## Background
Inspection and mapping crews fly long routes over pipelines, bridges and plant. Battery multicopters have to land too often for this work. The crews need a hydrogen fuel cell hexacopter that stays up for a whole task and travels in a van. A small firm will build 40 a year.

## Goals
- Carry a 3 kg payload and hover with it for at least 60 minutes on one fill at 300 bar.
- Give 3 kW of continuous electrical power from the fuel cell.
- Lift at least 1.5 times the loaded weight at full thrust.
- Keep two minutes of powered flight for landing if the fuel cell supply fails. One weak cell must not stop the whole supply.
- Let the crew stop the motors by hand and by radio, independently of the flight software.
- Hold true heading beside steelwork, where a compass is unreliable.

## Constraints
- Take-off mass with payload: 25 kg at most, the limit of the operating class.
- Span over the blade tips in flight: 2.65 m at most.
- In the van, with propellers off but wiring untouched: inside a 1.4 m circle and 750 mm high.
- The payload's quick-release mount is supplied. It has four M4 threads on 76 by 60 mm and passes 12 V and data. Payloads up to 220 mm tall must hang under it, clear of ground and landing gear.
- Each rotor station must take 75 N of lift.
- Landings on level ground at up to 3 g.
- Dry weather, air up to 40 °C.

**Design reasoning**

### What 25 kg does to the power budget
The mass budget is 20 kg empty. My sum by group is higher: frame 2.0, arms with motors and propellers 6.4, landing gear 0.7, fuel cell 6.6, cylinder and regulator 3.9, batteries 1.1, avionics 0.7, so 21.4 kg. Leads add about 0.7 kg. With payload that makes 25.1 kg, and 25.3 kg with the gas. I size everything for 25.5 kg, which leaves a little for the hydrogen valve that is still to come.

- Hover thrust: 25.5 × 9.81 / 6 = 41.7 N a rotor.
- Hover power: about 2.94 kW (estimate), of which fans, valves and avionics take 0.15 kW.
- Arm load: 75 N at 825 mm from the centre.

### Where the big things go

| Choice | Alternative | Why it loses | Taken |
|---|---|---|---|
| Propeller | 24 inch | Rotor power rises as 1/diameter: 2.79 × 732/610 + 0.15 = 3.5 kW, over the 3 kW supply | Nominal 29 inch (732 mm) |
| | 34 inch | With the same tip gap the span is 2 × 957 + 864 = 2,778 mm | |
| Cylinder | Under the fuel cell | The fans end 232 mm above ground; a 196 mm cylinder leaves 36 mm | On the deck |
| Arms | Rigid | 2 × (825 + 53) = 1,756 mm without propellers | Folding sideways |
| | Folding down | 473 mm from joint to pod nose, but the arm is 407 mm above ground | |
| Fuel cell | One 120-cell stack | 312 mm long before its end plates, twice the voltage, and one weak cell stops it | Two 60-cell stacks, side by side |

With the cylinder on top, gas that leaks from it or its regulator also rises away from the boards and batteries. Adjacent rotors sit 825 mm apart, so their tips clear by 93 mm.

### Two plates and a clamped root
Two 3 mm plates, 40 mm apart, hold each 30 × 27 mm carbon tube in clamps at radii 155 and 248. The outer clamp sees 75 × (825 − 155)/93 = 540 N, the inner one 465 N. At the drilled section in the outer clamp the tube carries 75 × 0.577 = 43 N m, about 53 MPa. The two clamp halves are bolted together on the tube, and the lower one is screwed to the bottom plate, so the deck comes off while the arms stay put.

### A fold that must not gape under lift
The joint lies 405 mm out, so 75 N puts 75 × 0.420 = 31.5 N m on it. A lever draws a spring hook to 2,000 N, 23 mm to one side of the tube's axis. The hinge pin, 23 mm to the other side, answers with the same. The faces touch only on a land above and one below the bore, where pressure has most leverage against lift. They stay shut up to 4,000 N × 11.8 mm = 47 N m, the usual 1.5 times the load; a pull of 1,400 N would leave only 5%.

The pull stresses the hook to about 930 MPa and the crank pin to about 870 MPa, and both are hardened to yield well above 1,200. On the end of each lever pivot it puts 1,000 N × 1.55 mm, or about 250 MPa. Soft 303 would yield at that, so pivots and catches are of hardened 420 too.

The lever goes about 4° past dead centre, so load shuts it harder, and a ball-lock pin secures it. An eccentric catch sets the hook's stretch: about one flat and a third past first touch gives the 0.57 mm that 2,000 N needs. Disc springs on the hinge pin give 0.9 N m of friction, which keeps a folded arm where it is put. The arm swings 100°, and the pod's nose then lies about 620 mm from the centre.

### Direct drive at its continuous rating
An 88 mm outrunner drives each propeller without gears.

- Full thrust: 70 N at 2.5 N m and 3,100 rpm, the motor's peak torque.
- Loaded hover: 2.5 × 41.7/70 = 1.49 N m, against 1.5 N m rated. There is nothing in hand, so the windings' heat in a long hover at 40 °C has to be tested; if it is too much, the motor must grow.
- Speed: 120 rpm/V × 35 V = 4,200 rpm unloaded. Whether a bus that low still gives 3,100 rpm at full torque has to be tested.

Two 6901 bearings share one bore, and a lip above them takes the lift. Torque passes from magnet ring to bell to propeller through four M3 screws, and does not load the shaft.

### Gas, heat and the reserve battery
Ten litres at 300 bar hold about 208 g of hydrogen: 0.208 × 33.3 kWh × 48% = 3.32 kWh. A regulator feeds both stacks at 0.5 bar. Each stack gives 41 V × 36.6 A = 1.5 kW. Four M4 rods on disc springs press it with 4 × 1.5 = 6 kN, and its back plate can slide as it settles. Two 92 mm fans under each stack draw 0.055 m³/s through the cells, which 1,250 W warms by about 20 K.

Each stack has its own ideal diode, load switch and controller. Two 5S packs in series, 37 V × 4 Ah = 148 Wh, take the peaks. The module hangs on four rubber mounts.

### Leads that survive folding
A power pair and a signal lead run inside each arm. Three loose turns in the inner tube supply the 50 mm that folding draws, and rounded nylon liners guard the joint. Less the fans' share, the 42 V bus carries 2,830/42 = 67 A in hover. A transistor switch feeds the motors; the stop button or the stop receiver opens it with no processor between. The button sits in a printed tee on a rear leg, 172 mm above ground and facing out, with its lead taped to the leg. On the deck it would lie inside the ring of blades, and a loose cord to it could foul a blade or snag in flight and stop the motors. A 2.5 m pole, not in the model yet, goes in the kit. Held 0.6 m above ground, it presses the button from 1.6 m outside the blades. Two 6 mm hoses drop through the deck to the stacks.

Two satellite aerials, 451 mm apart in plan, give heading without a compass.

### Legs around a hanging payload
At 3 g each leg takes 25.5 × 9.81 × 3/4 = 188 N. Its foot stands 135 mm outside its socket, so an untied leg would put 25 N m on the socket. A brace 98 mm above ground ties each pair of legs. It also sets the payload's room: 368 − 106 = 262 mm from mount to brace.

### Making forty a year
At this volume nothing repays a mould or die.

| Pieces | Material | Process |
|---|---|---|
| Plates, flight controller tray | Phenolic laminate | Routed |
| Clamps, motor mounts, leg sockets, stack end plates | Aluminium 6061-T6 | Milled from few sides, anodised |
| Fold sleeves, latch levers | Aluminium 7075-T6 | Milled, anodised |
| Bells, stator bases | Aluminium 6061-T6 | Turned, then milled |
| Hooks | Stainless 420 | Milled, hardened |
| Hinge pins, motor shafts | Stainless 420 | Turned, hardened, ground |
| Catches, lever pivots | Stainless 420 | Turned, milled, hardened |
| Hinge and rail bushes | Phosphor bronze | Turned |
| Tees, saddles, shrouds, boxes, cups | PA12 | Powder printed, no supports |
| Housing, collectors | Aluminium 5052-H32 | Laser cut; housing folded |
| Support rails | Aluminium 6061-T6 | Laser cut |
| Insulators | Acetal | Laser cut |
| Circuit boards | FR4 | Etched and assembled |

Tubes, propellers, motor kits, cell packs, fans, valves, cylinder and regulator are bought.

### Assembly and service
1. Build the landing gear, with the stop button on its leg, and screw the bottom plate to it.
2. Set the finished arms on their dowels and screw them down.
3. Hang the fuel cell module, then fit the deck.
4. Add batteries, masts and cylinder; leak-test the hoses.
5. Check motor directions, then fit the propellers.

Once the cylinder is off, holes in the deck let a socket spanner reach the module's nuts.

### Verdicts and what I accept

The model below doesn't yet have the pole, the hydrogen sensor with its valve, or the last 0.3 kg off frame and arms. All three hold up its release.

| Target | Verdict |
|---|---|
| 60 min with 3 kg | To be tested; 3.32/2.94 gives 68 min. A 12 L cylinder would give 82, but weighs 0.7 kg more |
| 3 kW continuous | To be tested in 40 °C air: the stacks' rating, 2 × 1.5 kW, only just reaches it, and their fans and valves take 0.12 kW of that |
| Lift 1.5 times weight | To be tested; 6 × 70/250 = 1.68 |
| Two minutes' reserve | To be tested under load. The charger holds the packs at 41 V, about 90% full, and the last 20% stays in them, which leaves 148 Wh × 70%/2.83 kW = 132 s with the fans off. Packs of 3 Ah would save 0.3 kg, but give only 99 s. Two minutes take 94 of the 104 Wh, so a climb that has just drawn over 9 Wh breaks the target; larger packs or a cap on climbs must be worked out |
| One weak cell | Met; it stops one stack, and the other still gives 1.5 kW |
| Motor stop without software | The radio's range is to be tested. By hand to be tested: the pole rises 150 mm from the button to the blade tips, and passes 433 − (172 + 150) = 111 mm under them |
| True heading | To be tested |
| 25 kg | Missed: 25.3 kg with gas. A 2.7 kg payload brings it to the limit. About 0.3 kg must still come off frame and arms, besides whatever the hydrogen sensor and valve add. Which plates, clamps and mounts can give it without losing the strength they need has to be worked out |
| Span 2.65 m | Met, 2,382 mm |
| Van: 1.4 m circle, 750 mm | Met, about 1,240 and 671 mm |
| Payload 220 mm tall | Met in height, 262 mm. The mount's four M4 screws, 12 V and data are provided for. The housing stands 54 mm ahead of the mount's axis, so the buyer must be asked how deep payloads are |
| 75 N a rotor | To be tested; the fold stays shut up to 1.5 times that |
| 3 g landing | To be tested, printed tees first |
| 40 °C | To be tested, the stacks' transistors first. If the hover estimate is for 20 °C, thinner air makes it about 3.03 kW, over the supply; mass must come off to win that back |
| 40 a year | No moulds or dies, but the hours each machine takes have yet to be worked out |

Loaded hover leaves only 2% of the stacks' power, so climbs and gusts come from the battery. On battery alone the current rises from 67 A at 42 V to 81 A at 35 V. An 80 A fuse could blow at that and drop the machine, so the packs have one of 125 A. Their plugs are rated 90 A. Their 10 AWG leads turn about 27 W a metre into heat, which in 132 s warms them by less than 100 K even if no air cools them. From 40 °C that stays under 140 °C, and silicone insulation stands 180 °C. Taking the propellers off means 24 screws. The open frame carries no hydrogen sensor and isn't sealed against rain. A leak could burn, so a sensor under the deck must shut an electric valve at the regulator. The valve's type, current and mass and the sensor's place have yet to be worked out. The stacks purge a little hydrogen just under their housing, and it has to be tested that this can't trip the sensor and cut off both in flight.

design.py (build123d, millimetres) builds the pieces and their assembly, and ends with product, the parts list, where each made piece names the folder of its shop programs. Its other words: bodies: what moves as one, the first standing still; joins: how the copies of a body hold; joints: a tree, each at 0 in the pose drawn; stops: copies that meet at the end of a range; cables: drawn only; order: each copy with the way it comes from, and how far; show: about six seconds of the product at work; yearly: how many are made in a year; spec: the ratings, loads, sizes and flows of such a product; drives: what moves each axis; tools: tool points with their payload; balances: it walks, flies, swims or balances. Part 1 of 5:

FILE: design.py
"""Hydrogen fuel cell hexacopter: six folding arms, a 300 bar cylinder on the deck and two air-cooled stacks under it."""
import math

from build123d import *


# ---------------------------------------------------------------- sizes
M3_CLEAR, M3_SINK, M4_CLEAR, PANEL_HOLE, LEAD_IN = 3.4, 1.7, 4.5, 8.2, 0.5
PRESS, BEARING_FIT, PLAY, PRINT_PLAY, WASHER_T = 0.05, 0.01, 0.05, 0.2, 0.5
M4_WASHER, M4_NUT_H, M3_RECESS, CLINCH_HOLE = (9, 4.3, 0.8), 3.2, (6, 3.2), 4.2  # ISO 7089 washer, ISO 4032 nut, counterbore for ISO 4762, M3 clinch nut

# Centre frame
ARMS, ROTOR_R, ARM_Z = 6, 825, 407
PLATE_T, PLATE_GAP = 3, 40
DECK_Z, BELLY_Z = ARM_Z + PLATE_GAP / 2 + PLATE_T, ARM_Z - PLATE_GAP / 2 - PLATE_T
PLATE_TIP, PLATE_SHOULDER, PLATE_WAIST = (258, 36), (244, 56), (205, 78)
WINDOW = [(106, -12, 4), (140, -42, 4), (173, -30, 4), (173, 30, 4), (140, 42, 4), (106, 12, 4)]
SIDE_WINDOWS = (30, 150, 210, 330)
FRONT_WINDOW = [(-28, -143, 4), (-52, -160, 4), (-46, -190, 4), (46, -190, 4), (52, -160, 4), (28, -143, 4)]
EYE, WEDGE, EYE_R = [(207, 11), (237, 11), (237, 26), (207, 37)], [(164, 11), (200, 11), (200, 38), (164, 18)], 2.5  # on each side of the spine over an arm
BAY = [(-88, -240, 8), (-66, -228, 8), (-56, -178, 8), (70, -178, 8), (104.5, -237.5, 3)]  # the bottom plate's front edge
CLAMP_AT, CLAMP_W, CLAMP_GAP, CLAMP_BOLT = (155, 248), 50, 1, 20
CLAMP_T, CLAMP_TAP, CLAMP_EYE, CLAMP_EYE_D = 14, 8, (12.5, 15), 6
CLAMP_FOOT, CLAMP_RECESS, CLAMP_RECESS_D, ROOT_KEY_PRESS = 11.5, 12, 7.5, 0.02
SPACER_AT, SPACER_D, SPACER_TAP = (232, 43), 6, 8
SPARE_HOLES, TRIM_T, TRIM_LIP, HOSE_WAYS = [(204, -50), (204, 50), (173, 100)], 0.8, 3, [(213, 20), (213, 28)]
PAYLOAD_Y, PAYLOAD_PITCH, PAYLOAD_LEAD, PAYLOAD_T, PAYLOAD_H = 150, (76, 60), (20, 121), 8, 16
STOP_DOWN, STOP_REACH, STOP_FLOOR, STOP_WAY = 250, 54, 15, 22  # along the leg from its top, then out from its axis
STOP_D, STOP_LEN, STOP_RECEIVER = 16, 24, (30, -24)

# Arms and folds; x runs outward from the joint face, the latch is on +y
TUBE_D, TUBE_WALL, TUBE_ROOT = 30, 1.5, 147
FOLD_R, FOLD_RANGE = 405, 100
SLEEVE_D, WAIST_D, SLEEVE_BORE, BOND_BORE, SLEEVE_WAY, BLEND = 33, 32, TUBE_D + PLAY, TUBE_D + 0.1, 25, 5.5
INNER_LEN, INNER_SEAT, OUTER_LEN, OUTER_SEAT = 64, 28, 45, 6
KEY_D, KEY_HOLE, ROOT_KEY_LEN, INNER_KEY, OUTER_KEY, POD_KEY = 3, 3.1, 10, -37, 15, -68  # pins under the tubes keep the folds and rotors upright
LAND_Y, FACE_RELIEF, LINER_BORE, LINER_LEN, LEAD_FREE = 8, 0.4, 21, 5.5, 15
BRACKET_FROM, SLEEVE_EAR_Y, SLEEVE_EAR_H, SLEEVE_RIB_Y, INNER_PINCH = -54, 25, 8, 18, (-48, -20.5)
SLIT, SAW_D, SAW_Y, INNER_SAW = 1.5, 40, 33, -45
HINGE_Y, KNUCKLE_R, KNUCKLE_Z, KNUCKLE_END, TONGUE_R, TONGUE_H, HINGE_D = -23, 6, (-12, 8.5), (26, -22), 5.8, 4, 5
CHEEK_FLAT, TONGUE_FLAT, FLANK_END = -17.5, -17.8, -12
BUSH_D, BUSH_PRESS, BUSH_LEN, BUSH_FLANGE, BUSH_FLANGE_T = 7, 0.03, 3.8, 8.5, 1
FORK_GAP, FORK_PLAY = TONGUE_H + BUSH_FLANGE_T, 0.2
HINGE_HEAD, HINGE_SLOT, HINGE_TAP, HINGE_RECESS = 8, (1.5, 1), 7, (8.5, 3.4)
HINGE_SPRING = (8, 3.2, 3 * 0.5, 0.05)  # outside, bore, three discs, and the cone left of 0.2 when free: 1 kN
LUG_H, LUG_GAP, LUG_R, LUG_NOTCH, LUG_FLOOR, CATCH_SPAN, CATCH_Y, CATCH_H, GUIDE = 5.5, 2.8, 4.5, 3.2, 17, (8, 38), 27.5, 9, 1
PIVOT, LATCH_SLANT, PIN_D, PIVOT_THREAD, PIVOT_HEAD, SMALL_HEX, HEX_H = (-44, 27), -4, 4, 5, 8, 7, 1.8
CRANK, CRANK_PIN_LEN, CRANK_PRESS, PAST_CENTRE = 7, 20, 0.02, 6
SAFETY_AT, SAFETY_D, SAFETY_SLACK, SAFETY_HEAD, SAFETY_LEN = (77, 0.5), 3, 0.8, (6.5, 2.5), 17
CATCH_AT, CATCH_D, CATCH_THROW, CATCH_TOUCH, CATCH_SEATS = (62, -1), 6.4, 0.65, -120, (8, 5)
LEVER_LEN, LEVER_H, LEVER_EDGE, LEVER_BACK, LEVER_WEB, LEVER_TAIL = 97, 5.5, 6.5, 11.5, 1.8, 4
ROOT_H, ROOT_END, LEVER_HEEL = 11, 27, -42
ROOT_GAP, ROOT_SLOT_END, LEVER_GAP, LEVER_NIB = 5.7, 21, 2.8, 4
HOOK_T, HOOK_BACK, HOOK_SHANK, HOOK_BOW, HOOK_TOOTH, HOOK_TOUCH = 5, 9, 5, 15, (6, 2.4), 0.01
CRANK_AT = (-CRANK * math.cos(math.radians(PAST_CENTRE)), CRANK * math.sin(math.radians(PAST_CENTRE)))
ECCENTRIC = (CATCH_THROW * math.cos(math.radians(CATCH_TOUCH)), CATCH_THROW * math.sin(math.radians(CATCH_TOUCH)))
HOOK_LINE = tuple(at + off - crank for at, off, crank in zip(CATCH_AT, ECCENTRIC, CRANK_AT))
HOOK_SLANT = math.degrees(math.atan2(HOOK_LINE[1], HOOK_LINE[0]))
LATCH_RANGE = PAST_CENTRE - LATCH_SLANT + math.degrees(math.asin((PIVOT[1] - LUG_FLOOR - LEVER_TAIL) / CRANK))
HOOK_SWING = LATCH_RANGE + LATCH_SLANT + HOOK_SLANT
LATCH = Pos(*PIVOT) * Rot(0, 0, LATCH_SLANT)
HOOK = LATCH * Pos(*CRANK_AT) * Rot(0, 0, HOOK_SLANT)

# Motor pod; the origin is where the rotor's axis crosses the tube's
COLLAR_D, EAR_Y, EAR_H, PINCH_Y, RIB_Y = 35, 27, 6, 22.5, 20
COLLAR_END, COLLAR_SEAT, BULKHEAD, POD_PINCH, POD_SAW = -82, -49, -46, (-77, -67), -72
POD_REAR, POD_NOSE, POD_W, PAD_Z, MOTOR_Z, POD_FLOOR, BOX_WALL = -60, 53, 50, 3, 7, -24, 1.6
CREST_W, CREST_Z = 30, 18.5
POD_BOSSES, POD_BOSS_D, POD_BOSS_Z = [(x, y) for x in (-32, 46) for y in (-18, 18)], 8, -4
WAY_SIZE, WAY_Z, LEAD_Z, LEAD_Y, PHASE_WAY = (22, 13), -5.5, -7, 3.6, 24  # the plugs pass through both ways
MR60, PHASE_PLUG_AT, PHASE_PITCH = (30, 20, 8), (-4, -7), 6
PAD_RIB_Y, PAD_RIB_W, PAD_RIB_END, PAD_RIB_BLEND = 18.5, 3, 16, 4.1
ESC_X, ESC_W, ESC_TOP, ESC_FINS, ESC_SCREWS = (-24, 38), 34, -10, (40, 26), [(-18, 0), (32, 0)]
LAMP_Z, LAMP_SIZE = -10, (11, 9)
MOTOR_D, MOTOR_PCD, MOTOR_PILOT, PILOT_H, REGISTER_H = 88, 36, 28, 1.5, 1.9
BASE_D, BASE_T, BASE_TOP, VENT_R, VENT_D, DRUM_VENT_R, DRUM_VENT_D = 84, 2, 26.5, 34, 10, 18.5, 8
STATOR_D, STATOR_BORE, STATOR_Z, STATOR_H, SLOTS, POLES, AIR_GAP = 80, 50, 14, 10, 36, 42, 0.4
SHAFT_D, BEARING_D, BEARING_RACE, BEARING_W, BEARING_Z = 12, 24, 15.8, 6, (5.5, 19)  # 6901 bearings
SHIM_T, CLIP_GROOVE, CLIP_T, SHAFT_END, SHAFT_HEAD, SHAFT_HEAD_H = 0.5, 9, 1.1, 1.8, 14, 2  # DIN 6799 groove
BEARING_SLIP, BEARING_PRELOAD, SHAFT_BORE, SHAFT_BORE_END = 0.02, 0.02, 6, 33
YOKE_BORE, YOKE_Z, BELL_Z, BELL_FLOOR, BELL_RIM, BELL_TOP, BOSS_D, BELL_RIBS = 85, (10, 31), 28, 30, 33, 38, 30, 12
HUB_H, HUB_BORE, HUB_PCD, CAP_D, CAP_T, CAP_BORE, CAP_EDGE = 9, 10, 20, 30, 3, 8, 0.8
PROP_ANGLES = (88, 149, 23, 88, 148, 25)
# Blade sections: radius, leading edge across and above the hub's seat, trailing edge likewise, thickness
BLADE = [(30, 14, 4.5, -14, 4.5, 7), (42, 15, 6, -15, 3, 7.5), (56, 19, 9, -23, -4, 7.5), (76, 24, 11, -37, -11, 7), (100, 27, 11, -42, -11, 6.5),
         (150, 29, 10, -38, -8, 5.5), (200, 28, 8, -31, -6, 4.5), (250, 26, 6, -25, -5, 4), (300, 22, 3, -19, -5, 3),
         (340, 18, 2, -15, -4, 2.4), (358, 13, 1, -13, -3, 2), (366, 3, 0, -12, -2, 1.4)]

# Landing gear
TRACK, SKID_Z, SKID_LEN, SKID_D, LEG_Y, LEG_D, LEG_LEN, SPLAY, GEAR_WALL = 536, 14, 676, 16, 176, 20, 373, 20, 1
BRACE_Z, BRACE_LEN, FOOT_LEN, TEE_WALL, TEE_LEN, TEE_REACH, TEE_WEB = 98, 444, 100, 3, 44, 42, 4
SLEEVE_GRIP, TEE_BOLT_ROOM = SKID_D - 1, 3.8
LEG_AXIS = (BELLY_Z - SKID_Z) / math.cos(math.radians(SPLAY))
LEG_TOP_X = TRACK / 2 - (BELLY_Z - SKID_Z) * math.tan(math.radians(SPLAY))
BRACE_X = TRACK / 2 - (BRACE_Z - SKID_Z) * math.tan(math.radians(SPLAY))
SOCKET_D, SOCKET_SEAT, SOCKET_END, SOCKET_HEAD, SOCKET_W = 26, -11, -47, (-14, 22), 42
SOCKET_SCREWS, SOCKET_PINCH, SOCKET_SAW = [(x, y) for x in (-6, 12) for y in (-16.5, 16.5)], [(17.5, -42), (17.5, -33)], (28, -34)

# Cylinder and regulator
TANK_D, TANK_Z, TANK_BARREL, TANK_DOME, TANK_WALL, LINER_T, NECK_D, NECK_LEN = 196, 544, (-126, 136), 100, 5, 2, 34, 12
NECK_Y = TANK_BARREL[0] - TANK_DOME - NECK_LEN
SEAM_W, SEAM_H, SEAM_FROM, BOSS_SEAM_R = 1.4, 0.6, 9, 26
STRAP_AT, STRAP_W, STRAP_T, PAD_T = (-104, 104), 50, 1.2, 2
SADDLE_W, SADDLE_LEN, SADDLE_WALL, STRAP_WAY = 110, 70, 2.4, 1.6
SADDLE_SCREWS = [(x, y) for x in (-42, 42) for y in (-30.3, 30.3)]
REG_Y, SENSOR_PLUG_AT = -256, (25, -228)

# Batteries
BATTERY_X, BATTERY_Y, BATTERY_W, BATTERY_H, TRAY_T, TRAY_END, MAT_T = 188, (-72, 48), 35, 56, 4, 8, 1
TIES_AT, TIE_W, TIE_T, TRAY_SCREWS, STOP_Z, STOP_INSERT = (-31, 36), 4.8, 1.2, (-52, 44), 33, 6
BATTERY_Z = TRAY_T + MAT_T
PACK_PLUG_AT, PACK_PLUG_SLANT, FUSE_GAP, FUSE_SIZE = (136, 12), 18, 6, (50, 16, 14)

# Masts and aerials
ROD_D, ROD_WALL, DECK_MAST_AT, DECK_MAST_TOP, ARM_MAST_R, ARM_MAST_TOP = 6, 1, (214, 20), 671, 291, 587
HELIX_D, HELIX_H, CUP_SEAT, ROD_GRIP = 25, 46, 3, 10
SMA_D, SMA_PITCH, SMA_HEX, SMA_HEX_H, SMA_LEN, SMA_TAIL = 6.35, 25.4 / 36, 8, 2, 8, 6  # SMA bulkhead jack, 1/4-36 UNS
DECK_CUP_FLOOR, ARM_CUP_FLOOR = 4, 15
FOOT_FLANGE, FOOT_H, FOOT_STUD, FOOT_WAY, MAST_CLAMP_LEN, MAST_CLAMP_TOP = 20, 20, 9, 4, 36, 34
DECK_ROD_LEN = DECK_MAST_TOP - HELIX_H - DECK_CUP_FLOOR - (DECK_Z + FOOT_H - ROD_GRIP)
ARM_ROD_LEN = ARM_MAST_TOP - HELIX_H - ARM_CUP_FLOOR - (ARM_Z + MAST_CLAMP_TOP - ROD_GRIP)
WHIPS, WHIP_LEN = [(-225, 27, 168), (-164, -82, 140)], 130
RADIOS, RADIO_SIZE = [(150, 0), (210, 26)], (26, 44, 12)
RADIO_R, RECEIVER_Y, AERIAL_AT, AERIAL_TIES = 192, 150, (22, -110), (-120, -184)
AERIAL_D, AERIAL_BODY, AERIAL_RODS, AERIAL_TAIL = 12, 82, [(70, 7), (70, 17)], (42, -2)  # each rod's length, and its angle from the leg

# Fuel cell module
BOX_X, BOX_Y, BOX_Z, BOX_T, BOX_BEND, TAB_W, TAB_RIVETS = 127, (-165, 96), (270, 356), 1, 1.5, 16, (20, 72)
STACK_X, STACK_Y, STACK_Z, CELLS = 62, -18, 285, 60
PACK_W, PACK_LEN, PACK_H, AIR_W, AIR_CHANNEL, SHEET_T = 118, 156, 74, 94, 1.3, 1
END_T, END_POCKET, END_EAR_X, END_EAR, END_RIB, PORT_X, PORT_Z, CREEP = 12, 10, 35, 11, 3, 52, 37, 3
SEAL_BORE, SEAL_CORD, SEAL_SEAT = 5, 2.5, 10.2
ROD_X, ROD_OFF, TIE_ROD_LEN, ROD_SLEEVE_D, STACK_FLOAT = 30, 6, 210, 5, 2
TIE_SPRING = (12, 4.2, 3 * 0.6, 0.13, 4)  # outside, bore, three discs, the cone left of 0.4 when free, and four such nests: 1.5 kN a rod
RODS = [(s * ROD_X, z) for s in (-1, 1) for z in (-ROD_OFF, PACK_H + ROD_OFF)]
END_AT, END_H = PACK_LEN / 2 + 2 * SHEET_T, PACK_H + END_EAR
DOWELS, DOWEL_D, DOWEL_LEN, DOWEL_HOLE = [(-PORT_X, 66), (PORT_X, 66)], 4, 12, 5.3
TAB_X, TAB_Z, TAB_HALF, LUG_T, LUG_OFF, LUG_D, LUG_LEN = 51, 85, 6, 0.8, 8.5, 5.5, 14
SHROUD_SCREW_X, SHROUD_WALL, VALVE_D, VALVE_LEN, VALVE_PORT = 50, 2.5, 18, 24, 7
FAN, FAN_H, FAN_HOLES, FAN_BORE, FAN_HUB, GUARD_WIRE = 92, 38, 82.5, 88, 42, 1.6  # 92 mm fan standard
FAN_SCREWS = [(s * FAN_HOLES / 2, s * FAN_HOLES / 2) for s in (-1, 1)]
FAN_Z, SHROUD_H = BOX_Z[0] - FAN_H, STACK_Z - BOX_Z[0] - BOX_T
RAIL_W, RAIL_T, RAIL_BUSH_D, RAIL_BUSH_BORE, DAMPER_Y, DAMPER_D, DAMPER_H = 16, 5, 6, 4.2, 88, 20, 5
BUTTON_AT, DRAIN_Y, FAN_LEAD_AT, WALL_VENT = (113, 292), STACK_Y - END_AT - END_T - VALVE_PORT, (11, -128), (47, 285)
PANEL_X, PANEL_TOP, PANEL_R = (16, 92), 376, 4
CHARGE_AT, CHARGE_FLANGE, CHARGE_PITCH, CHARGE_WINDOW = (30, 354), (17, 34, 3), 25, (8.6, 15)  # XT60 panel socket
LINK_AT, LINK_SIZE, LINK_STUD = (74, 359), (24, 15, 11), 6
DATA_RADIO_Z, DATA_RADIO_SIZE, DATA_RADIO_Y, DATA_SCREW_Y, DATA_PITCH, DATA_FOOT = 324, (36, 12, 29), -155, -141, 18, 4

# Boards and flight controller
BOARD_T, BOARD_LIFT, BOARD_SPACER_D, PDB_FLAT, PDB_PLUG_R = 1.6, 6, 7, 72, 58
XT60, XT90, QS8, BIG_POLE = (32, 16, 8.4), (50, 21, 11), (50, 25, 12.5), 5.5
PDB_Z = BELLY_Z + PLATE_T + BOARD_LIFT
PDB_HOLES = [(72 * math.cos(math.radians(a)), 72 * math.sin(math.radians(a))) for a in (30, 90, 150, 270, 330)]
HYBRID_SIZE, HYBRID_Z, HYBRID_HOLES = (204, 74), 312, [(0, 17), *[(x, y) for x in (-76, 76) for y in (-24, 14)]]
STACK_PLUGS, STACK_PLUG_FOOT, WIRE_Z = (-33, -60), 19, HYBRID_Z + 26
THERMAL_PAD, THERMAL_PAD_AT, THERMAL_PAD_FREE = (60, 40), (-42, -2), 7
WIRE_HOLE, POLE_HOLE, POLE_IN = 4.4, 2.7, 2.5
BUS_PADS, BATTERY_PADS, SENSOR_SOCKET, LINK_SOCKET, PACK_SOCKET = (-52, -66), (-36, -22), (12, 344), (-2, 344), (6, 336)
FAN_SOCKETS, INLET_SOCKET, PURGE_SOCKET, PROBE_SOCKET, BUTTON_SOCKET = [(16, 280), (5.5, 280)], (8, 328), (92, 343), (92, 329), (92, 321)
PDB_INLET_AT, PILOT_SOCKET, PAYLOAD_SOCKET, STOP_SOCKETS = (210, 60, 7), (10, 60), (-10, 60), [(47, 36), (55, 22)]
BUS_LEAD_D, LEAD_LIFT, GRIP_R, GRIP_Z = 6, BOARD_LIFT + BOARD_T + 3.2, 89.5, 352.5
GRIP_LEN, GRIP_SPAN, GRIP_BAR, GRIP_GROOVE = 26, (-3.2, 6.8), 6, 5.4
PILOT_SIZE, PILOT_TRAY, PILOT_TRAY_T, PILOT_DAMPERS, PILOT_DAMPER_D = (44, 84, 16), (84, 92), 2, [(x, y) for x in (-36, 36) for y in (-36, 36)], 8
PILOT_Z = DECK_Z - PLATE_T - PILOT_DAMPER_D


# ---------------------------------------------------------------- features
CUT = Mode.SUBTRACT
LOW = (Align.CENTER, Align.CENTER, Align.MIN)


def post(d, z0, z1, spots=((0, 0),), mode=Mode.ADD):
    """Upright rounds, or holes."""
    with Locations(*[(x, y, z0) for x, y in spots]):
        Cylinder(d / 2, z1 - z0, align=LOW, mode=mode)


def along_x(d, x0, x1, spots=((0, 0),), mode=Mode.ADD):
    with Locations(*[((x0 + x1) / 2, y, z) for y, z in spots]):
        Cylinder(d / 2, x1 - x0, rotation=(0, 90, 0), mode=mode)


def along_y(d, y0, y1, spots=((0, 0),), mode=Mode.ADD):
    with Locations(*[(x, (y0 + y1) / 2, z) for x, z in spots]):
        Cylinder(d / 2, y1 - y0, rotation=(90, 0, 0), mode=mode)


def block(x0, x1, y0, y1, z0, z1, mode=Mode.ADD):
    with Locations(((x0 + x1) / 2, (y0 + y1) / 2, z0)):
        Box(x1 - x0, y1 - y0, z1 - z0, align=LOW, mode=mode)


def sink(place, d, depth):
    """A 90 degree lead-in or countersink on a hole of d that enters against the place's z."""
    with Locations(place * Pos(0, 0, -depth)):
        Cone(d / 2, d / 2 + depth + 0.1, depth + 0.1, align=LOW, mode=CUT)


def outline(corners, plane=Plane.XY):
    """A sketch through corners (x, y) or (x, y, radius)."""
    with BuildSketch(plane) as sketch:
        with BuildLine():
            Polyline([c[:2] for c in corners], close=True)
        make_face()
        for x, y, radius in (c for c in corners if len(c) > 2):
            fillet(sketch.vertices().sort_by_distance((x, y, 0))[0], radius)
    return sketch.sketch


def half_section(*corners):
    """Radius and height of a turned piece's corners."""
    return outline(corners, Plane.XZ)


def rounded(x0, x1, y0, y1, radius, plane=Plane.XY):
    with BuildSketch(plane) as sketch:
        with Locations(((x0 + x1) / 2, (y0 + y1) / 2)):
            RectangleRounded(x1 - x0, y1 - y0, radius)
    return sketch.sketch


def level(z):
    return Plane.XY.offset(z)


def turn(angle, x, y=0):
    c, s = math.cos(math.radians(angle)), math.sin(math.radians(angle))
    return x * c - y * s, x * s + y * c


def circle_of(radius, count, first=0):
    return [turn(first + 360 * k / count, radius) for k in range(count)]


def spot(place, x=0, y=0, z=0):
    return tuple((place * Pos(x, y, z)).position)


def way(place, x=0, y=0, z=0):
    return tuple(Vector(spot(place, x, y, z)) - place.position)


def collar_section(plane, d, *lugs, grow=0):
    """A round with lugs (reach to one side, low, high) that blend into it."""
    with BuildSketch(plane) as sketch:
        Circle(d / 2 + grow)
        for reach, low, high in lugs:
            with Locations((reach / 2, (low + high) / 2)):
                Rectangle(abs(reach), high - low + 2 * grow)
        fillet([v for v in sketch.vertices() if abs(math.hypot(v.X, v.Y) - d / 2 - grow) < 0.01 and abs(v.Y) > 1], BLEND - grow)
    return sketch.sketch


def saw_cut(plane, start, end):
    """What a slitting saw takes on its way from start to end."""
    with BuildSketch(plane) as sketch:
        SlotCenterPoint(((start[0] + end[0]) / 2, (start[1] + end[1]) / 2), end, SAW_D)
    return sketch.sketch


def pinch_holes(xs):
    """Clear above the slit, tapped M3 below it."""
    post(M3_CLEAR, 0, EAR_H + 1, [(x, -PINCH_Y) for x in xs], CUT)
    post(3, -EAR_H - 1, 0, [(x, -PINCH_Y) for x in xs], CUT)


def key_hole(x):
    """For the pin that enters the tube from below."""
    post(KEY_D, -TUBE_D, 0, [(x, 0)], CUT)


def hex_head(across, d, z):
    """Six flats on a round of d."""
    with BuildSketch(level(z)) as sketch:
        Circle(d / 2)
        RegularPolygon(across / 2, 6, major_radius=False, mode=Mode.INTERSECT)
    return sketch.sketch


def band(plane, rounds, thickness):
    """A belt drawn tight round circles (x, y, radius), which are listed anticlockwise."""
    def loop(grow):
        with BuildLine() as line:
            normals = [math.atan2(b[1] - a[1], b[0] - a[0]) - math.acos((a[2] - b[2]) / math.dist(a[:2], b[:2])) for a, b in zip(rounds, rounds[1:] + rounds[:1])]
            on = lambda c, t: (c[0] + (c[2] + grow) * math.cos(t), c[1] + (c[2] + grow) * math.sin(t))
            for k, c in enumerate(rounds):
                before, after = normals[k - 1], normals[k]
                ThreePointArc(on(c, before), on(c, before + (after - before) % math.tau / 2), on(c, after))
                Line(on(c, after), on(rounds[(k + 1) % len(rounds)], after))
        return line.edges()
    outside, inside = loop(thickness), loop(0)
    with BuildSketch(plane) as sketch:
        make_face(outside)
        make_face(inside, mode=CUT)
    return sketch.sketch


def tube(d, wall, length):
    with BuildPart() as part:
        post(d, 0, length)
        post(d - 2 * wall, 0, length, mode=CUT)
    return part.part


def ring(outer, bore, height):
    return tube(outer, (outer - bore) / 2, height)


# ---------------------------------------------------------------- centre frame
ARM_ANGLES = [360 / ARMS * k for k in range(ARMS)]
CLAMP_BOLTS = [turn(a, r, s * CLAMP_BOLT) for a in ARM_ANGLES for r in CLAMP_AT for s in (-1, 1)]
CLAMP_FEET = [turn(a, r, s * CLAMP_FOOT) for a in ARM_ANGLES for r in CLAMP_AT for s in (-1, 1)]
ROOT_KEYS = [turn(a, r) for a in ARM_ANGLES for r in CLAMP_AT]
SPACER_HOLES = [turn(a, SPACER_AT[0], s * SPACER_AT[1]) for a in ARM_ANGLES for s in (-1, 1)]
SPACERS = [at for at in SPACER_HOLES if at != turn(ARM_ANGLES[5], SPACER_AT[0], -SPACER_AT[1])]  # one hole lies over the bay, and stays empty
DECK_MAST = turn(ARM_ANGLES[5], *DECK_MAST_AT)
SADDLE_HOLES = [(x, at + y) for at in STRAP_AT for x, y in SADDLE_SCREWS]
TRAY_HOLES = [(s * BATTERY_X, y) for s in (-1, 1) for y in TRAY_SCREWS]
LEG_HOLES = [(s * (LEG_TOP_X + x), t * LEG_Y + y) for s in (1, -1) for t in (-1, 1) for x, y in SOCKET_SCREWS]
DAMPERS = [(s * STACK_X, t * DAMPER_Y) for s in (-1, 1) for t in (-1, 1)]
PAYLOAD_HOLES = [(s * PAYLOAD_PITCH[0] / 2, PAYLOAD_Y + t * PAYLOAD_PITCH[1] / 2) for s in (-1, 1) for t in (-1, 1)]


def plate_outline(bay=()):
    """Straight at front and back, waisted on the four other sides; a bay takes the front edge's place."""
    corners = []
    for a in ARM_ANGLES:
        lobe = [PLATE_TIP, PLATE_SHOULDER] + [PLATE_WAIST] * (a + 30 in SIDE_WINDOWS)
        side = [(*turn(a, x, y), 14) for x, y in lobe] + [(*turn(a + 60, x, -y), 14) for x, y in lobe[::-1]]
        corners += [(*side[0][:2], 6), *bay] if bay and a == ARM_ANGLES[4] else side
    return outline(corners)


def window(angle):
    return outline([(*turn(angle, x, y), r) for x, y, r in WINDOW])


def lobe_windows(fixings, room):
    """Four to a lobe, but none whose middle lies within room of a fixing."""
    shapes = [[turn(a, x, side * y) for x, y in shape[::side]] for a in ARM_ANGLES for side in (-1, 1) for shape in (EYE, WEDGE)]
    free = [corners for corners in shapes if all(math.dist([sum(v) / len(v) for v in zip(*corners)], at) > room for at in fixings)]
    return [outline([(x, y, EYE_R) for x, y in corners]).face() for corners in free]


def make_top_plate():
    with BuildPart() as part:
        extrude(plate_outline(), PLATE_T)
        for a in SIDE_WINDOWS:
            extrude(window(a), PLATE_T, mode=CUT)
        extrude(outline(FRONT_WINDOW), PLATE_T, mode=CUT)
        extrude(rounded(-32, 32, 80, 138, 4), PLATE_T, mode=CUT)
        extrude(rounded(-28, 28, -50, 50, 4), PLATE_T, mode=CUT)  # opening over the flight controller
        extrude(lobe_windows([DECK_MAST], FOOT_FLANGE), PLATE_T, mode=CUT)
        post(M3_CLEAR, 0, PLATE_T, SPACER_HOLES + PILOT_DAMPERS + TRAY_HOLES, CUT)
        post(M4_CLEAR, 0, PLATE_T, CLAMP_BOLTS + SADDLE_HOLES + [turn(a, x, y) for a in ARM_ANGLES for x, y in SPARE_HOLES], CUT)
        post(PANEL_HOLE, 0, PLATE_T, [DECK_MAST, SENSOR_PLUG_AT], CUT)
        post(12, 0, PLATE_T, DAMPERS, CUT)  # a socket spanner reaches the module's nuts
    return part.part


def make_bottom_plate():
    """Its front is cut back, so that a hand reaches the module's connectors."""
    corner, tip = [at[:2] for at in BAY[-2:]]
    flank = [corner, [sum(v) / 2 for v in zip(corner, tip)]]  # the lobe stays solid along the bay
    with BuildPart() as part:
        extrude(plate_outline(BAY), PLATE_T)
        extrude(lobe_windows(LEG_HOLES + [w[:2] for w in WHIPS] + flank, 28), PLATE_T, mode=CUT)
        for a in SIDE_WINDOWS:
            extrude(window(a), PLATE_T, mode=CUT)
        extrude(rounded(-48, 48, -153, -100, 4), PLATE_T, mode=CUT)  # way for hoses and leads
        post(80, 0, PLATE_T, mode=CUT)
        post(M3_CLEAR, 0, PLATE_T, SPACERS + PDB_HOLES + [turn(PDB_INLET_AT[0], GRIP_R)], CUT)
        for x, y in SPACERS:
            sink(Pos(x, y) * Rot(180, 0, 0), M3_CLEAR, M3_SINK)
        post(M4_CLEAR, 0, PLATE_T, CLAMP_FEET + LEG_HOLES + PAYLOAD_HOLES, CUT)
        post(KEY_HOLE, 0, PLATE_T, ROOT_KEYS, CUT)
        post(PANEL_HOLE, 0, PLATE_T, DAMPERS, CUT)
        post(12, 0, PLATE_T, [PAYLOAD_LEAD], CUT)
        post(6.5, 0, PLATE_T, [w[:2] for w in WHIPS], CUT)  # SMA bulkhead
    return part.part


CLAMP_HOLES, FOOT_HOLES = [[(0, s * y) for s in (-1, 1)] for y in (CLAMP_BOLT, CLAMP_FOOT)]
CLAMP_EYES = [(s * CLAMP_EYE[0], CLAMP_EYE[1]) for s in (-1, 1)]


def clamp_section():
    with BuildSketch(Plane.YZ) as sketch:
        add(rounded(-CLAMP_W / 2, CLAMP_W / 2, CLAMP_GAP / 2, PLATE_GAP / 2, 1))
        Circle(TUBE_D / 2, mode=CUT)
    return sketch.sketch


def make_lower_clamp():
    """Both halves are bolted on the tube at the bench; a dowel then places the arm on the bottom plate, and two screws hold it there."""
    high = PLATE_GAP / 2
    with BuildPart() as part:
        extrude(clamp_section(), CLAMP_T / 2, both=True)
        post(M4_CLEAR, 0, high, CLAMP_HOLES, CUT)
        post(CLAMP_RECESS_D, high - CLAMP_RECESS, high, CLAMP_HOLES, CUT)
        post(4, 0, high, FOOT_HOLES, CUT)
        post(KEY_D - ROOT_KEY_PRESS, 0, high, mode=CUT)
    return part.part


def make_upper_clamp():
    """Tapped from both sides: the deck comes off while the arms stay clamped."""
    with BuildPart() as part:
        extrude(clamp_section(), CLAMP_T / 2, both=True)
        along_x(CLAMP_EYE_D, -CLAMP_T, CLAMP_T, CLAMP_EYES, CUT)
        post(4, 0, PLATE_GAP / 2, CLAMP_HOLES, CUT)
    return part.part


def edge_trim(opening):
    """A rubber channel round an opening in a plate."""
    with BuildPart() as part:
        extrude(Pos(0, 0, -TRIM_T) * offset(opening, TRIM_LIP, mode=Mode.PRIVATE), PLATE_T + 2 * TRIM_T, dir=(0, 0, 1))
        extrude(offset(opening, TRIM_LIP + 1, mode=Mode.PRIVATE), PLATE_T, dir=(0, 0, 1), mode=CUT)
        extrude(opening, PLATE_T, dir=(0, 0, 1))
        extrude(offset(opening, -TRIM_T, mode=Mode.PRIVATE), 2 * PLATE_T, both=True, mode=CUT)
    return part.part


def make_window_trim():
    return edge_trim(outline(WINDOW))


def make_eye_trim():
    return edge_trim(outline([(x, y, EYE_R) for x, y in EYE]))


def make_payload_mount():
    """It hangs from z = 0. The payload's half turns into its ring and meets the contacts there; the ring's inside is left off."""
    x, y = [pitch / 2 for pitch in PAYLOAD_PITCH]
    with BuildPart() as part:
        extrude(rounded(-x - 6, x + 6, -y - 6, y + 6, 6, level(-PAYLOAD_T)), PAYLOAD_T)
        post(62, -PAYLOAD_H, -PAYLOAD_T)
        block(-6, 6, 28, 42, 1 - PAYLOAD_H, -PAYLOAD_T)  # release catch
        post(50, -PAYLOAD_H, -PAYLOAD_T, mode=CUT)
        post(4, -PAYLOAD_T, 0, [(u, v - PAYLOAD_Y) for u, v in PAYLOAD_HOLES], CUT)
    return part.part


def make_stop_button():
    r = STOP_D / 2
    with BuildPart() as part:
        revolve(half_section((0, -STOP_LEN), (r - 1.5, -STOP_LEN), (r - 1.5, -12), (r, -12), (r, 0), (r + 2, 0), (r + 2, 4), (5, 4), (5, 8), (12, 8), (12, 14, 3), (0, 14)))
    return part.part


def make_plate_spacer():
    with BuildPart() as part:
        post(SPACER_D, 0, PLATE_GAP)
        chamfer(part.edges().filter_by(GeomType.CIRCLE), 0.3)
        post(3, 0, SPACER_TAP + 2, mode=CUT)
        post(3, PLATE_GAP - SPACER_TAP - 2, PLATE_GAP, mode=CUT)
    return part.part


def make_pilot_tray():
    with BuildPart() as part:
        extrude(rounded(-PILOT_TRAY[0] / 2, PILOT_TRAY[0] / 2, -PILOT_TRAY[1] / 2, PILOT_TRAY[1] / 2, 6), PILOT_TRAY_T)
        extrude(rounded(-12, 12, -26, 26, 5), PILOT_TRAY_T, mode=CUT)
        post(M3_CLEAR, 0, PILOT_TRAY_T, PILOT_DAMPERS, CUT)
    return part.part


PDB_CORNERS = circle_of(PDB_FLAT / math.cos(math.radians(30)), ARMS, 30)
PDB_INLET = [turn(*PDB_INLET_AT[:2], s * PDB_INLET_AT[2]) for s in (-1, 1)]


def make_distribution_board():
    with BuildPart() as part:
        extrude(outline(PDB_CORNERS), BOARD_T)
        post(3.2, 0, BOARD_T, PDB_HOLES, CUT)
        post(WIRE_HOLE, 0, BOARD_T, PDB_INLET, CUT)
        post(POLE_HOLE, 0, BOARD_T, [turn(a, PDB_PLUG_R + POLE_IN, s * LEAD_Y) for a in ARM_ANGLES for s in (-1, 1)], CUT)
    return part.part


def make_hybrid_board():
    with BuildPart() as part:
        Box(*HYBRID_SIZE, BOARD_T, align=LOW)
        post(3.2, 0, BOARD_T, HYBRID_HOLES, CUT)
        post(WIRE_HOLE, 0, BOARD_T, [(-x, WIRE_Z - HYBRID_Z) for x in BUS_PADS + BATTERY_PADS], CUT)
        post(POLE_HOLE, 0, BOARD_T, [(x + s * LEAD_Y, STACK_PLUG_FOOT + POLE_IN) for x in STACK_PLUGS for s in (-1, 1)], CUT)
    return part.part


def make_thermal_pad():
    """Squeezed between the hybrid board and the housing's front wall, it leads the heat of the stacks' transistors and shunts into the wall."""
    with BuildPart() as part:
        Box(*THERMAL_PAD, BOARD_LIFT, align=LOW)
    return part.part


def make_board_spacer():
    return ring(BOARD_SPACER_D, M3_CLEAR, BOARD_LIFT)


def grip_half(low, high):
    """The halves meet at z = 0, where they have squeezed a pair of leads by a tenth."""
    with BuildPart() as part:
        extrude(rounded(*GRIP_SPAN, -GRIP_LEN / 2, GRIP_LEN / 2, 1.5, level(low)), high - low)
        along_x(GRIP_GROOVE, *GRIP_SPAN, [(s * PDB_INLET_AT[2], 0) for s in (-1, 1)], CUT)
        post(M3_CLEAR, low, high, mode=CUT)
    return part.part


def make_grip_base():
    return grip_half(-LEAD_LIFT, 0)


def make_grip_bar():
    return grip_half(0, GRIP_BAR)


# ---------------------------------------------------------------- arms and folds
INNER_TUBE_LEN = FOLD_R - INNER_SEAT - TUBE_ROOT
OUTER_TUBE_LEN = ROTOR_R + COLLAR_SEAT - FOLD_R - OUTER_SEAT
CATCH, SAFETY = spot(LATCH, *CATCH_AT)[:2], spot(LATCH, *SAFETY_AT)[:2]
SLEEVE_EAR, BRACKET, CATCH_LUG = (-SLEEVE_EAR_Y - 1, -SLEEVE_EAR_H, SLEEVE_EAR_H), (PIVOT[1] + LUG_R + 1, -ROOT_H, ROOT_H), (CATCH_Y + 1, -CATCH_H, LUG_H)
LOCK_Z, LOCK_LEN, PINCH_SEAT = -(LUG_GAP + CATCH_H) / 2, 6, SLEEVE_EAR_H - M3_RECESS[1]
KNUCKLE, TONGUE = [(HINGE_Y - KNUCKLE_R - 1, *z) for z in (KNUCKLE_Z, (-TONGUE_H, TONGUE_H))]
HINGE_SEAT = KNUCKLE_Z[0] + HINGE_RECESS[1]


def arm_tube(length, keys):
    """Its +x side lies below; the holes there are drilled in one line."""
    with BuildPart() as part:
        add(tube(TUBE_D, TUBE_WALL, length))
        along_x(KEY_HOLE, 0, TUBE_D, [(0, z) for z in keys], CUT)
    return part.part


def make_inner_tube():
    return arm_tube(INNER_TUBE_LEN, [r - TUBE_ROOT for r in (*CLAMP_AT, FOLD_R + INNER_KEY)])


def make_outer_tube():
    return arm_tube(OUTER_TUBE_LEN, [x - OUTER_SEAT for x in (OUTER_KEY, ROTOR_R - FOLD_R + POD_KEY)])


def pivot_lug():
    """It leans back over a notch, which the crank pin swings into."""
    (x, y), reach = PIVOT, LUG_R + LUG_NOTCH
    angle = 180 + math.degrees(math.asin((y - LUG_FLOOR - LUG_NOTCH) / reach))
    rim = lambda a: (x + turn(a, LUG_R)[0], y + turn(a, LUG_R)[1])
    notch = x + turn(angle, reach)[0]
    with BuildSketch() as sketch:
        with BuildLine():
            Polyline((notch, LUG_FLOOR), (notch, 0), (-INNER_SEAT, 0), (-INNER_SEAT, LUG_FLOOR + 5), rim(58))
            ThreePointArc(rim(58), rim(150), rim(angle))
            RadiusArc(rim(angle), (notch, LUG_FLOOR), LUG_NOTCH)
        make_face()
    return sketch.sketch


def inner_sleeve_plan():
    # The tongue's flank meets the edge of the fork's floor at the end of the fold
    normal = 315 + math.degrees(math.acos(TONGUE_R / (KNUCKLE_R * math.sqrt(2)))) - FOLD_RANGE
    x, y = turn(normal, TONGUE_R)
    flank = HINGE_Y + y + (FLANK_END - x) * math.tan(math.radians(normal + 90))
    corners = outline([(0, HINGE_Y), (0, LUG_FLOOR), (-INNER_LEN, LUG_FLOOR), (-INNER_LEN, -LUG_FLOOR), (BRACKET_FROM, -LUG_FLOOR), (BRACKET_FROM, -SLEEVE_EAR_Y, 3), (-41, -SLEEVE_EAR_Y, 4),
                       (-34, -SLEEVE_RIB_Y, 6), (-22, -SLEEVE_RIB_Y, 6), (FLANK_END, flank, 6), (x, HINGE_Y + y)])
    with BuildSketch() as sketch:
        add(corners)
        add(pivot_lug())
        with Locations((0, HINGE_Y)):
            Circle(TONGUE_R)
    return sketch.sketch


LUG_SLOTS = [(-ROOT_H, -LUG_H), (-LUG_GAP, LUG_GAP), (LUG_H, ROOT_H)]


def make_inner_sleeve():
    """The lever's root straddles its two lugs, and the hook lies between them."""
    with BuildPart() as part:
        along_x(SLEEVE_D, -INNER_LEN, BRACKET_FROM)
        extrude(collar_section(Plane.YZ.offset(BRACKET_FROM), SLEEVE_D, SLEEVE_EAR, BRACKET), -BRACKET_FROM - INNER_SEAT)
        extrude(collar_section(Plane.YZ.offset(-INNER_SEAT), WAIST_D, TONGUE), INNER_SEAT + KNUCKLE_R)
        extrude(inner_sleeve_plan(), SLEEVE_D, both=True, mode=Mode.INTERSECT)
        block(0, KNUCKLE_R, -40, 0, TONGUE_H, SLEEVE_D, CUT)
        block(0, KNUCKLE_R, -40, 0, -SLEEVE_D, -TONGUE_H, CUT)
        block(0, KNUCKLE_R, TONGUE_FLAT, 0, -TONGUE_H, TONGUE_H, CUT)
        along_x(SLEEVE_BORE, -INNER_LEN, -INNER_SEAT, mode=CUT)
        along_x(SLEEVE_WAY, -INNER_SEAT, 0, mode=CUT)
        sink(Pos(-INNER_LEN) * Rot(0, -90, 0), SLEEVE_BORE, LEAD_IN)
        sink(Rot(0, 90, 0), SLEEVE_WAY, LEAD_IN)
        for low, high in LUG_SLOTS:
            block(-INNER_LEN, 0, LUG_FLOOR, 40, low, high, CUT)
        extrude(saw_cut(Plane.XY, (-INNER_LEN - SAW_D, -SAW_Y), (INNER_SAW, -SAW_Y)), SLIT / 2, both=True, mode=CUT)
        post(M3_RECESS[0], PINCH_SEAT, SLEEVE_EAR_H + 1, [INNER_PINCH], CUT)
        post(M3_CLEAR, 0, PINCH_SEAT, [INNER_PINCH], CUT)
        post(3, -SLEEVE_EAR_H, 0, [INNER_PINCH], CUT)
        post(BUSH_D, -FORK_GAP, FORK_GAP, [(0, HINGE_Y)], CUT)
        post(PIN_D + 0.1, -LUG_H, LUG_H, [PIVOT], CUT)
        key_hole(INNER_KEY)
    return part.part


def outer_sleeve_plan():
    edge, (start, end) = HINGE_Y - KNUCKLE_R, CATCH_SPAN
    corners = outline([(0, edge), (2 * KNUCKLE_R, edge, 8), (*KNUCKLE_END, 2), (KNUCKLE_END[0], -LUG_FLOOR), (OUTER_LEN, -LUG_FLOOR), (OUTER_LEN, LUG_FLOOR),
                       (end, LUG_FLOOR), (end, CATCH_Y, 5), (start, CATCH_Y, 3), (start, LUG_FLOOR), (0, LUG_FLOOR)])
    with BuildSketch() as sketch:
        add(corners)
        with Locations((0, HINGE_Y)):
            Circle(KNUCKLE_R)
    return sketch.sketch


def fork_gap():
    return rounded(-42, HINGE_Y + KNUCKLE_R + 0.4, -FORK_GAP, FORK_GAP + FORK_PLAY, 2.2, Plane.YZ.offset(-KNUCKLE_R))


def flare(x, edge, gap):
    """The section of the chamfers at the mouth of a slot, which opens toward +y."""
    return outline([(edge - LEAD_IN, -gap), (edge, -gap - LEAD_IN), (edge, gap + LEAD_IN), (edge - LEAD_IN, gap)], Plane.YZ.offset(x))


def make_outer_sleeve():
    """Its tube is bonded in with structural epoxy; the bore is masked from the anodising."""
    start, end = CATCH_SPAN
    with BuildPart() as part:
        extrude(collar_section(Plane.YZ.offset(-KNUCKLE_R - 1), SLEEVE_D, KNUCKLE), KNUCKLE_R + 1 + start)
        extrude(collar_section(Plane.YZ.offset(start), SLEEVE_D, KNUCKLE, CATCH_LUG), KNUCKLE_END[0] - start)
        extrude(collar_section(Plane.YZ.offset(KNUCKLE_END[0]), WAIST_D, CATCH_LUG), end - KNUCKLE_END[0])
        along_x(WAIST_D, end, OUTER_LEN)
        extrude(outer_sleeve_plan(), SLEEVE_D, both=True, mode=Mode.INTERSECT)
        block(-KNUCKLE_R, 0, CHEEK_FLAT, 0, -SLEEVE_D, SLEEVE_D, CUT)
        along_x(BOND_BORE, OUTER_SEAT, OUTER_LEN, mode=CUT)
        along_x(SLEEVE_WAY, 0, OUTER_SEAT, mode=CUT)
        sink(Pos(OUTER_LEN) * Rot(0, 90, 0), BOND_BORE, LEAD_IN)
        sink(Rot(0, -90, 0), SLEEVE_WAY, LEAD_IN)
        # The joint bears on a land above and one below the tube, where the hook's pull has the most leverage against lift
        block(0, FACE_RELIEF, LAND_Y, SLEEVE_D, -SLEEVE_D, SLEEVE_D, CUT)
        block(0, FACE_RELIEF, CHEEK_FLAT, -LAND_Y, -SLEEVE_D, SLEEVE_D, CUT)
        # The fork for the tongue; its floor stops the folded arm
        extrude(fork_gap(), 2 * KNUCKLE_R, mode=CUT)
        block(0, OUTER_LEN, LUG_FLOOR, 40, -LUG_GAP, LUG_GAP, CUT)
        extrude(flare(0, CATCH_Y, LUG_GAP), OUTER_LEN, dir=(1, 0, 0), mode=CUT)
        post(HINGE_D, KNUCKLE_Z[0], 0, [(0, HINGE_Y)], CUT)
        post(HINGE_RECESS[0], KNUCKLE_Z[0], HINGE_SEAT, [(0, HINGE_Y)], CUT)
        post(HINGE_HEAD, 0, KNUCKLE_Z[1], [(0, HINGE_Y)], CUT)
        post(CATCH_SEATS[0], -CATCH_H, 0, [CATCH], CUT)
        post(CATCH_SEATS[1], 0, LUG_H, [CATCH], CUT)
        along_x(3, start, CATCH[0], [(CATCH[1], LOCK_Z)], CUT)
        post(SAFETY_D + 0.1, -CATCH_H, LUG_H, [SAFETY], CUT)
        key_hole(OUTER_KEY)
    return part.part


def make_fold_liner():
    """The leads slide over its rounded mouth as the arm folds."""
    bore, outer = LINER_BORE / 2, (SLEEVE_WAY - PRINT_PLAY) / 2
    with BuildPart() as part:
        revolve(half_section((bore, 0, 1.5), (outer, 0), (outer, LINER_LEN), (bore, LINER_LEN, 1.5)))
    return part.part


def bush_profile():
    """The bore closes by the interference as the bush goes in."""
    outer, bore = (BUSH_D + BUSH_PRESS) / 2, (HINGE_D + BUSH_PRESS) / 2
    return [(bore, -BUSH_LEN), (outer - 0.3, -BUSH_LEN), (outer, -BUSH_LEN + 0.5), (outer, 0), (BUSH_FLANGE / 2, 0), (BUSH_FLANGE / 2, BUSH_FLANGE_T), (bore, BUSH_FLANGE_T)]


def make_hinge_bush():
    with BuildPart() as part:
        revolve(half_section(*bush_profile()))
    return part.part


THREAD_RELIEF, RELIEF_W = 3.8, 1.2  # for M5

HINGE_TOP, HINGE_END, HINGE_SCREW_Z = KNUCKLE_Z[1], HINGE_SEAT + 0.3, HINGE_SEAT - sum(HINGE_SPRING[2:])


def hinge_pin_profile():
    """From the tapped end up to the head."""
    shank, head = (HINGE_D - BUSH_PRESS) / 2, (HINGE_HEAD - BUSH_PRESS) / 2
    return [(shank - 0.4, HINGE_END), (shank, HINGE_END + 0.4), (shank, FORK_GAP), (head, FORK_GAP), (head, HINGE_TOP)]


def make_hinge_pin():
    """Its head lies flush in the upper cheek. A screw and disc springs, sunk in the lower one, draw it on the bushes, whose 0.9 N m of friction keep a folded arm where it is."""
    wide, deep = HINGE_SLOT
    with BuildPart() as part:
        revolve(half_section((0, HINGE_END), *hinge_pin_profile(), (0, HINGE_TOP)))
        post(3, HINGE_END, HINGE_END + HINGE_TAP + 2, mode=CUT)
        block(-HINGE_HEAD, HINGE_HEAD, -wide / 2, wide / 2, HINGE_TOP - deep, HINGE_TOP, CUT)
    return part.part


PIVOT_END = LUG_GAP


def pivot_profile():
    """The plain end, which turns in the sleeve's lug, then the thread and the head."""
    pin, thread = PIN_D / 2, PIVOT_THREAD / 2
    return [(pin - 0.3, PIVOT_END), (pin, PIVOT_END + 0.3), (pin, ROOT_GAP), (thread, ROOT_GAP + LEAD_IN), (thread, ROOT_H), (PIVOT_HEAD / 2, ROOT_H)]


def make_lever_pivot():
    with BuildPart() as part:
        revolve(half_section((0, PIVOT_END), *pivot_profile()[:-1], (0, ROOT_H)))
        post(PIVOT_HEAD, ROOT_H - RELIEF_W, ROOT_H, mode=CUT)
        post(THREAD_RELIEF, ROOT_H - RELIEF_W, ROOT_H)
        extrude(hex_head(SMALL_HEX, PIVOT_HEAD, ROOT_H), HEX_H)
    return part.part


NIB_SPAN, LEVER_FLOOR = (SAFETY_AT[0] - LEVER_NIB, SAFETY_AT[0] + LEVER_NIB), LEVER_BACK - LEVER_WEB


def lever_outline():
    """Shut, its root stands on the bracket's floor; open, its tail does. The safety pin passes through its nib, and a finger goes under the end beyond."""
    heel, tail, low = spot(LATCH.inverse(), LEVER_HEEL, LUG_FLOOR)[:2], CRANK_AT[0] - LEVER_TAIL, SAFETY_AT[1] - LEVER_NIB
    toe = (ROOT_END, heel[1] - (ROOT_END - heel[0]) * math.tan(math.radians(LATCH_SLANT)))
    under = tuple(at + off for at, off in zip(CRANK_AT, turn(215, LEVER_TAIL)))
    corners = outline([CRANK_AT, under, (*heel, 3), (*toe, 2), (ROOT_END, LEVER_EDGE, 3.2), (NIB_SPAN[0], LEVER_EDGE, 3.2), (NIB_SPAN[0], low, 3), (NIB_SPAN[1], low, 3), (NIB_SPAN[1], LEVER_EDGE, 3.2),
                       (LEVER_LEN, LEVER_EDGE, 2), (LEVER_LEN, LEVER_BACK, 2), (tail, LEVER_BACK, 2), (tail, CRANK_AT[1])])
    with BuildSketch() as sketch:
        add(corners)
        with Locations(CRANK_AT):
            Circle(LEVER_TAIL)
    return sketch.sketch


def lever_slots():
    """A wide one in the root for the sleeve's lugs, and a narrow one for the hook."""
    floor = Plane.XZ.offset(-LEVER_FLOOR)
    return rounded(-18, ROOT_SLOT_END, -ROOT_GAP, ROOT_GAP, 4.2, floor), rounded(ROOT_SLOT_END - 8, NIB_SPAN[0], -LEVER_GAP, LEVER_GAP, 2.6, floor)


def make_latch_lever():
    """A block at the root steps down to a slim blade."""
    with BuildPart() as part:
        extrude(lever_outline(), ROOT_H, both=True)
        for s in (-1, 1):
            block(ROOT_END, LEVER_LEN, -LEVER_BACK, LEVER_BACK, *sorted((s * LEVER_H, s * ROOT_H)), CUT)
            block(NIB_SPAN[0] - LEVER_NIB, NIB_SPAN[1] + LEVER_NIB, -LEVER_BACK, LEVER_EDGE, *sorted((s * HOOK_T / 2, s * LEVER_H)), CUT)
        for slot in lever_slots():
            extrude(slot, 2 * LEVER_BACK, dir=(0, -1, 0), mode=CUT)
        post(PIVOT_THREAD, -ROOT_H, ROOT_H, mode=CUT)
        post(PIN_D - CRANK_PRESS, -ROOT_H, ROOT_H, [CRANK_AT], CUT)
        post(SAFETY_D + SAFETY_SLACK, -LEVER_H, LEVER_H, [SAFETY_AT], CUT)
    return part.part


def hook_outline():
    face, eye = math.hypot(*HOOK_LINE) + CATCH_D / 2 - HOOK_TOUCH, LEVER_TAIL - 0.1
    nose, tip, shank = face + HOOK_TOOTH[0], -HOOK_TOOTH[1], HOOK_BACK - HOOK_SHANK
    corners = outline([turn(-60, eye), (HOOK_BOW + 1, shank, 12), (face, shank, CATCH_D / 2), (face, tip, 0.5), (nose, tip, 2), (nose, HOOK_BACK, 6), (HOOK_BOW - 3, HOOK_BACK, 12), turn(115, eye)])
    with BuildSketch() as sketch:
        add(corners)
        Circle(eye)
    return sketch.sketch


def make_latch_hook():
    """A bowed spring of 3.5 kN/mm: stretched by 0.57 it pulls 2 kN at 930 MPa, and keeps the joint shut up to 47 N m. Its chamfered back guides the lever."""
    half = HOOK_T / 2
    with BuildPart() as part:
        extrude(hook_outline(), half, both=True)
        for s in (-1, 1):
            extrude(outline([(HOOK_BACK - GUIDE, s * half), (HOOK_BACK, s * half), (HOOK_BACK, s * (half - GUIDE))], Plane.YZ), LEVER_LEN, dir=(1, 0, 0), mode=CUT)
        post(PIN_D + 0.1, -HOOK_T, HOOK_T, mode=CUT)
    return part.part


def make_catch():
    """An eccentric with a journal in each cheek, set from below. It is drawn where it first touches the hook; one flat and a third further takes up 0.2 of play and stretches the hook by 0.57.
    Its throw is too small for the pull to turn it back, and a set screw locks it."""
    large, small = [d - PLAY for d in CATCH_SEATS]
    with BuildPart() as part:
        post(small, -LUG_H, -LUG_GAP)
        post(CATCH_D, -LUG_GAP, LUG_GAP, [(CATCH_THROW, 0)])
        post(large, LUG_GAP, CATCH_H)
        extrude(hex_head(SMALL_HEX, large, CATCH_H), HEX_H)
    return part.part


def make_safety_pin():  # its locking balls are left off
    r, (head, high) = SAFETY_D / 2, SAFETY_HEAD
    with BuildPart() as part:
        revolve(half_section((0, -SAFETY_LEN), (r - 0.4, -SAFETY_LEN), (r, 0.6 - SAFETY_LEN), (r, 0), (r + 1, 0), (r + 1, 0.8), (head / 2, 0.8), (head / 2, high, 1.2), (0, high)))
    return part.part


# ---------------------------------------------------------------- motor pods
MOTOR_SCREWS, HUB_SCREWS = circle_of(MOTOR_PCD / 2, 4, 45), circle_of(HUB_PCD / 2, 4, 45)
EAR, SHOULDERS = (-EAR_Y - 1, -EAR_H, EAR_H), [(s * (EAR_Y + 1), -EAR_H, MOTOR_Z) for s in (-1, 1)]
CLIP_WAY, POD_TAP = 20, 9


def mount_plan():
    half = POD_W / 2
    return outline([(COLLAR_END, -EAR_Y, 2), (POD_REAR - 2, -EAR_Y, 3), (POD_REAR + 5, -half, 6), (POD_NOSE, -half, 5), (POD_NOSE, half, 5), (POD_REAR, half), (POD_REAR, RIB_Y), (COLLAR_END, RIB_Y)])


def pad_ribs():
    """The box's bosses, and two ribs that keep the pad from nodding under the propeller."""
    with BuildSketch(level(POD_BOSS_Z)) as sketch:
        with Locations(*[((BULKHEAD + PAD_RIB_END) / 2, s * PAD_RIB_Y) for s in (-1, 1)]):
            SlotCenterToCenter(PAD_RIB_END - BULKHEAD, PAD_RIB_W)
        with Locations(*POD_BOSSES):
            Circle(POD_BOSS_D / 2)
        with Locations((BULKHEAD - 1, 0)):
            Rectangle(2, POD_W)
        fillet([v for v in sketch.vertices() if BULKHEAD - 0.1 < v.X < 0 and abs(abs(abs(v.Y) - PAD_RIB_Y) - PAD_RIB_W / 2) < 0.01], PAD_RIB_BLEND)
    return sketch.sketch


def shoulder_section():
    """Behind the motor the collar rises to a flat crest."""
    half = CREST_W / 2
    with BuildSketch(Plane.YZ.offset(POD_REAR)) as sketch:
        add(collar_section(Plane.XY, COLLAR_D, *SHOULDERS))
        add(outline([(EAR_Y, 0), (EAR_Y, MOTOR_Z), (half, MOTOR_Z, BLEND), (half, CREST_Z, 1.5), (-half, CREST_Z, 1.5), (-half, MOTOR_Z, BLEND), (-EAR_Y, MOTOR_Z), (-EAR_Y, 0)]))
    return sketch.sketch


def lead_way():
    with BuildSketch(Plane.YZ.offset(COLLAR_SEAT)) as sketch:
        with Locations((0, WAY_Z)):
            SlotOverall(*WAY_SIZE)
    return sketch.sketch


def phase_way():
    with BuildSketch(level(PAD_Z)) as sketch:
        with Locations((VENT_R, 0)):
            SlotOverall(PHASE_WAY, VENT_D, rotation=90)
    return sketch.sketch
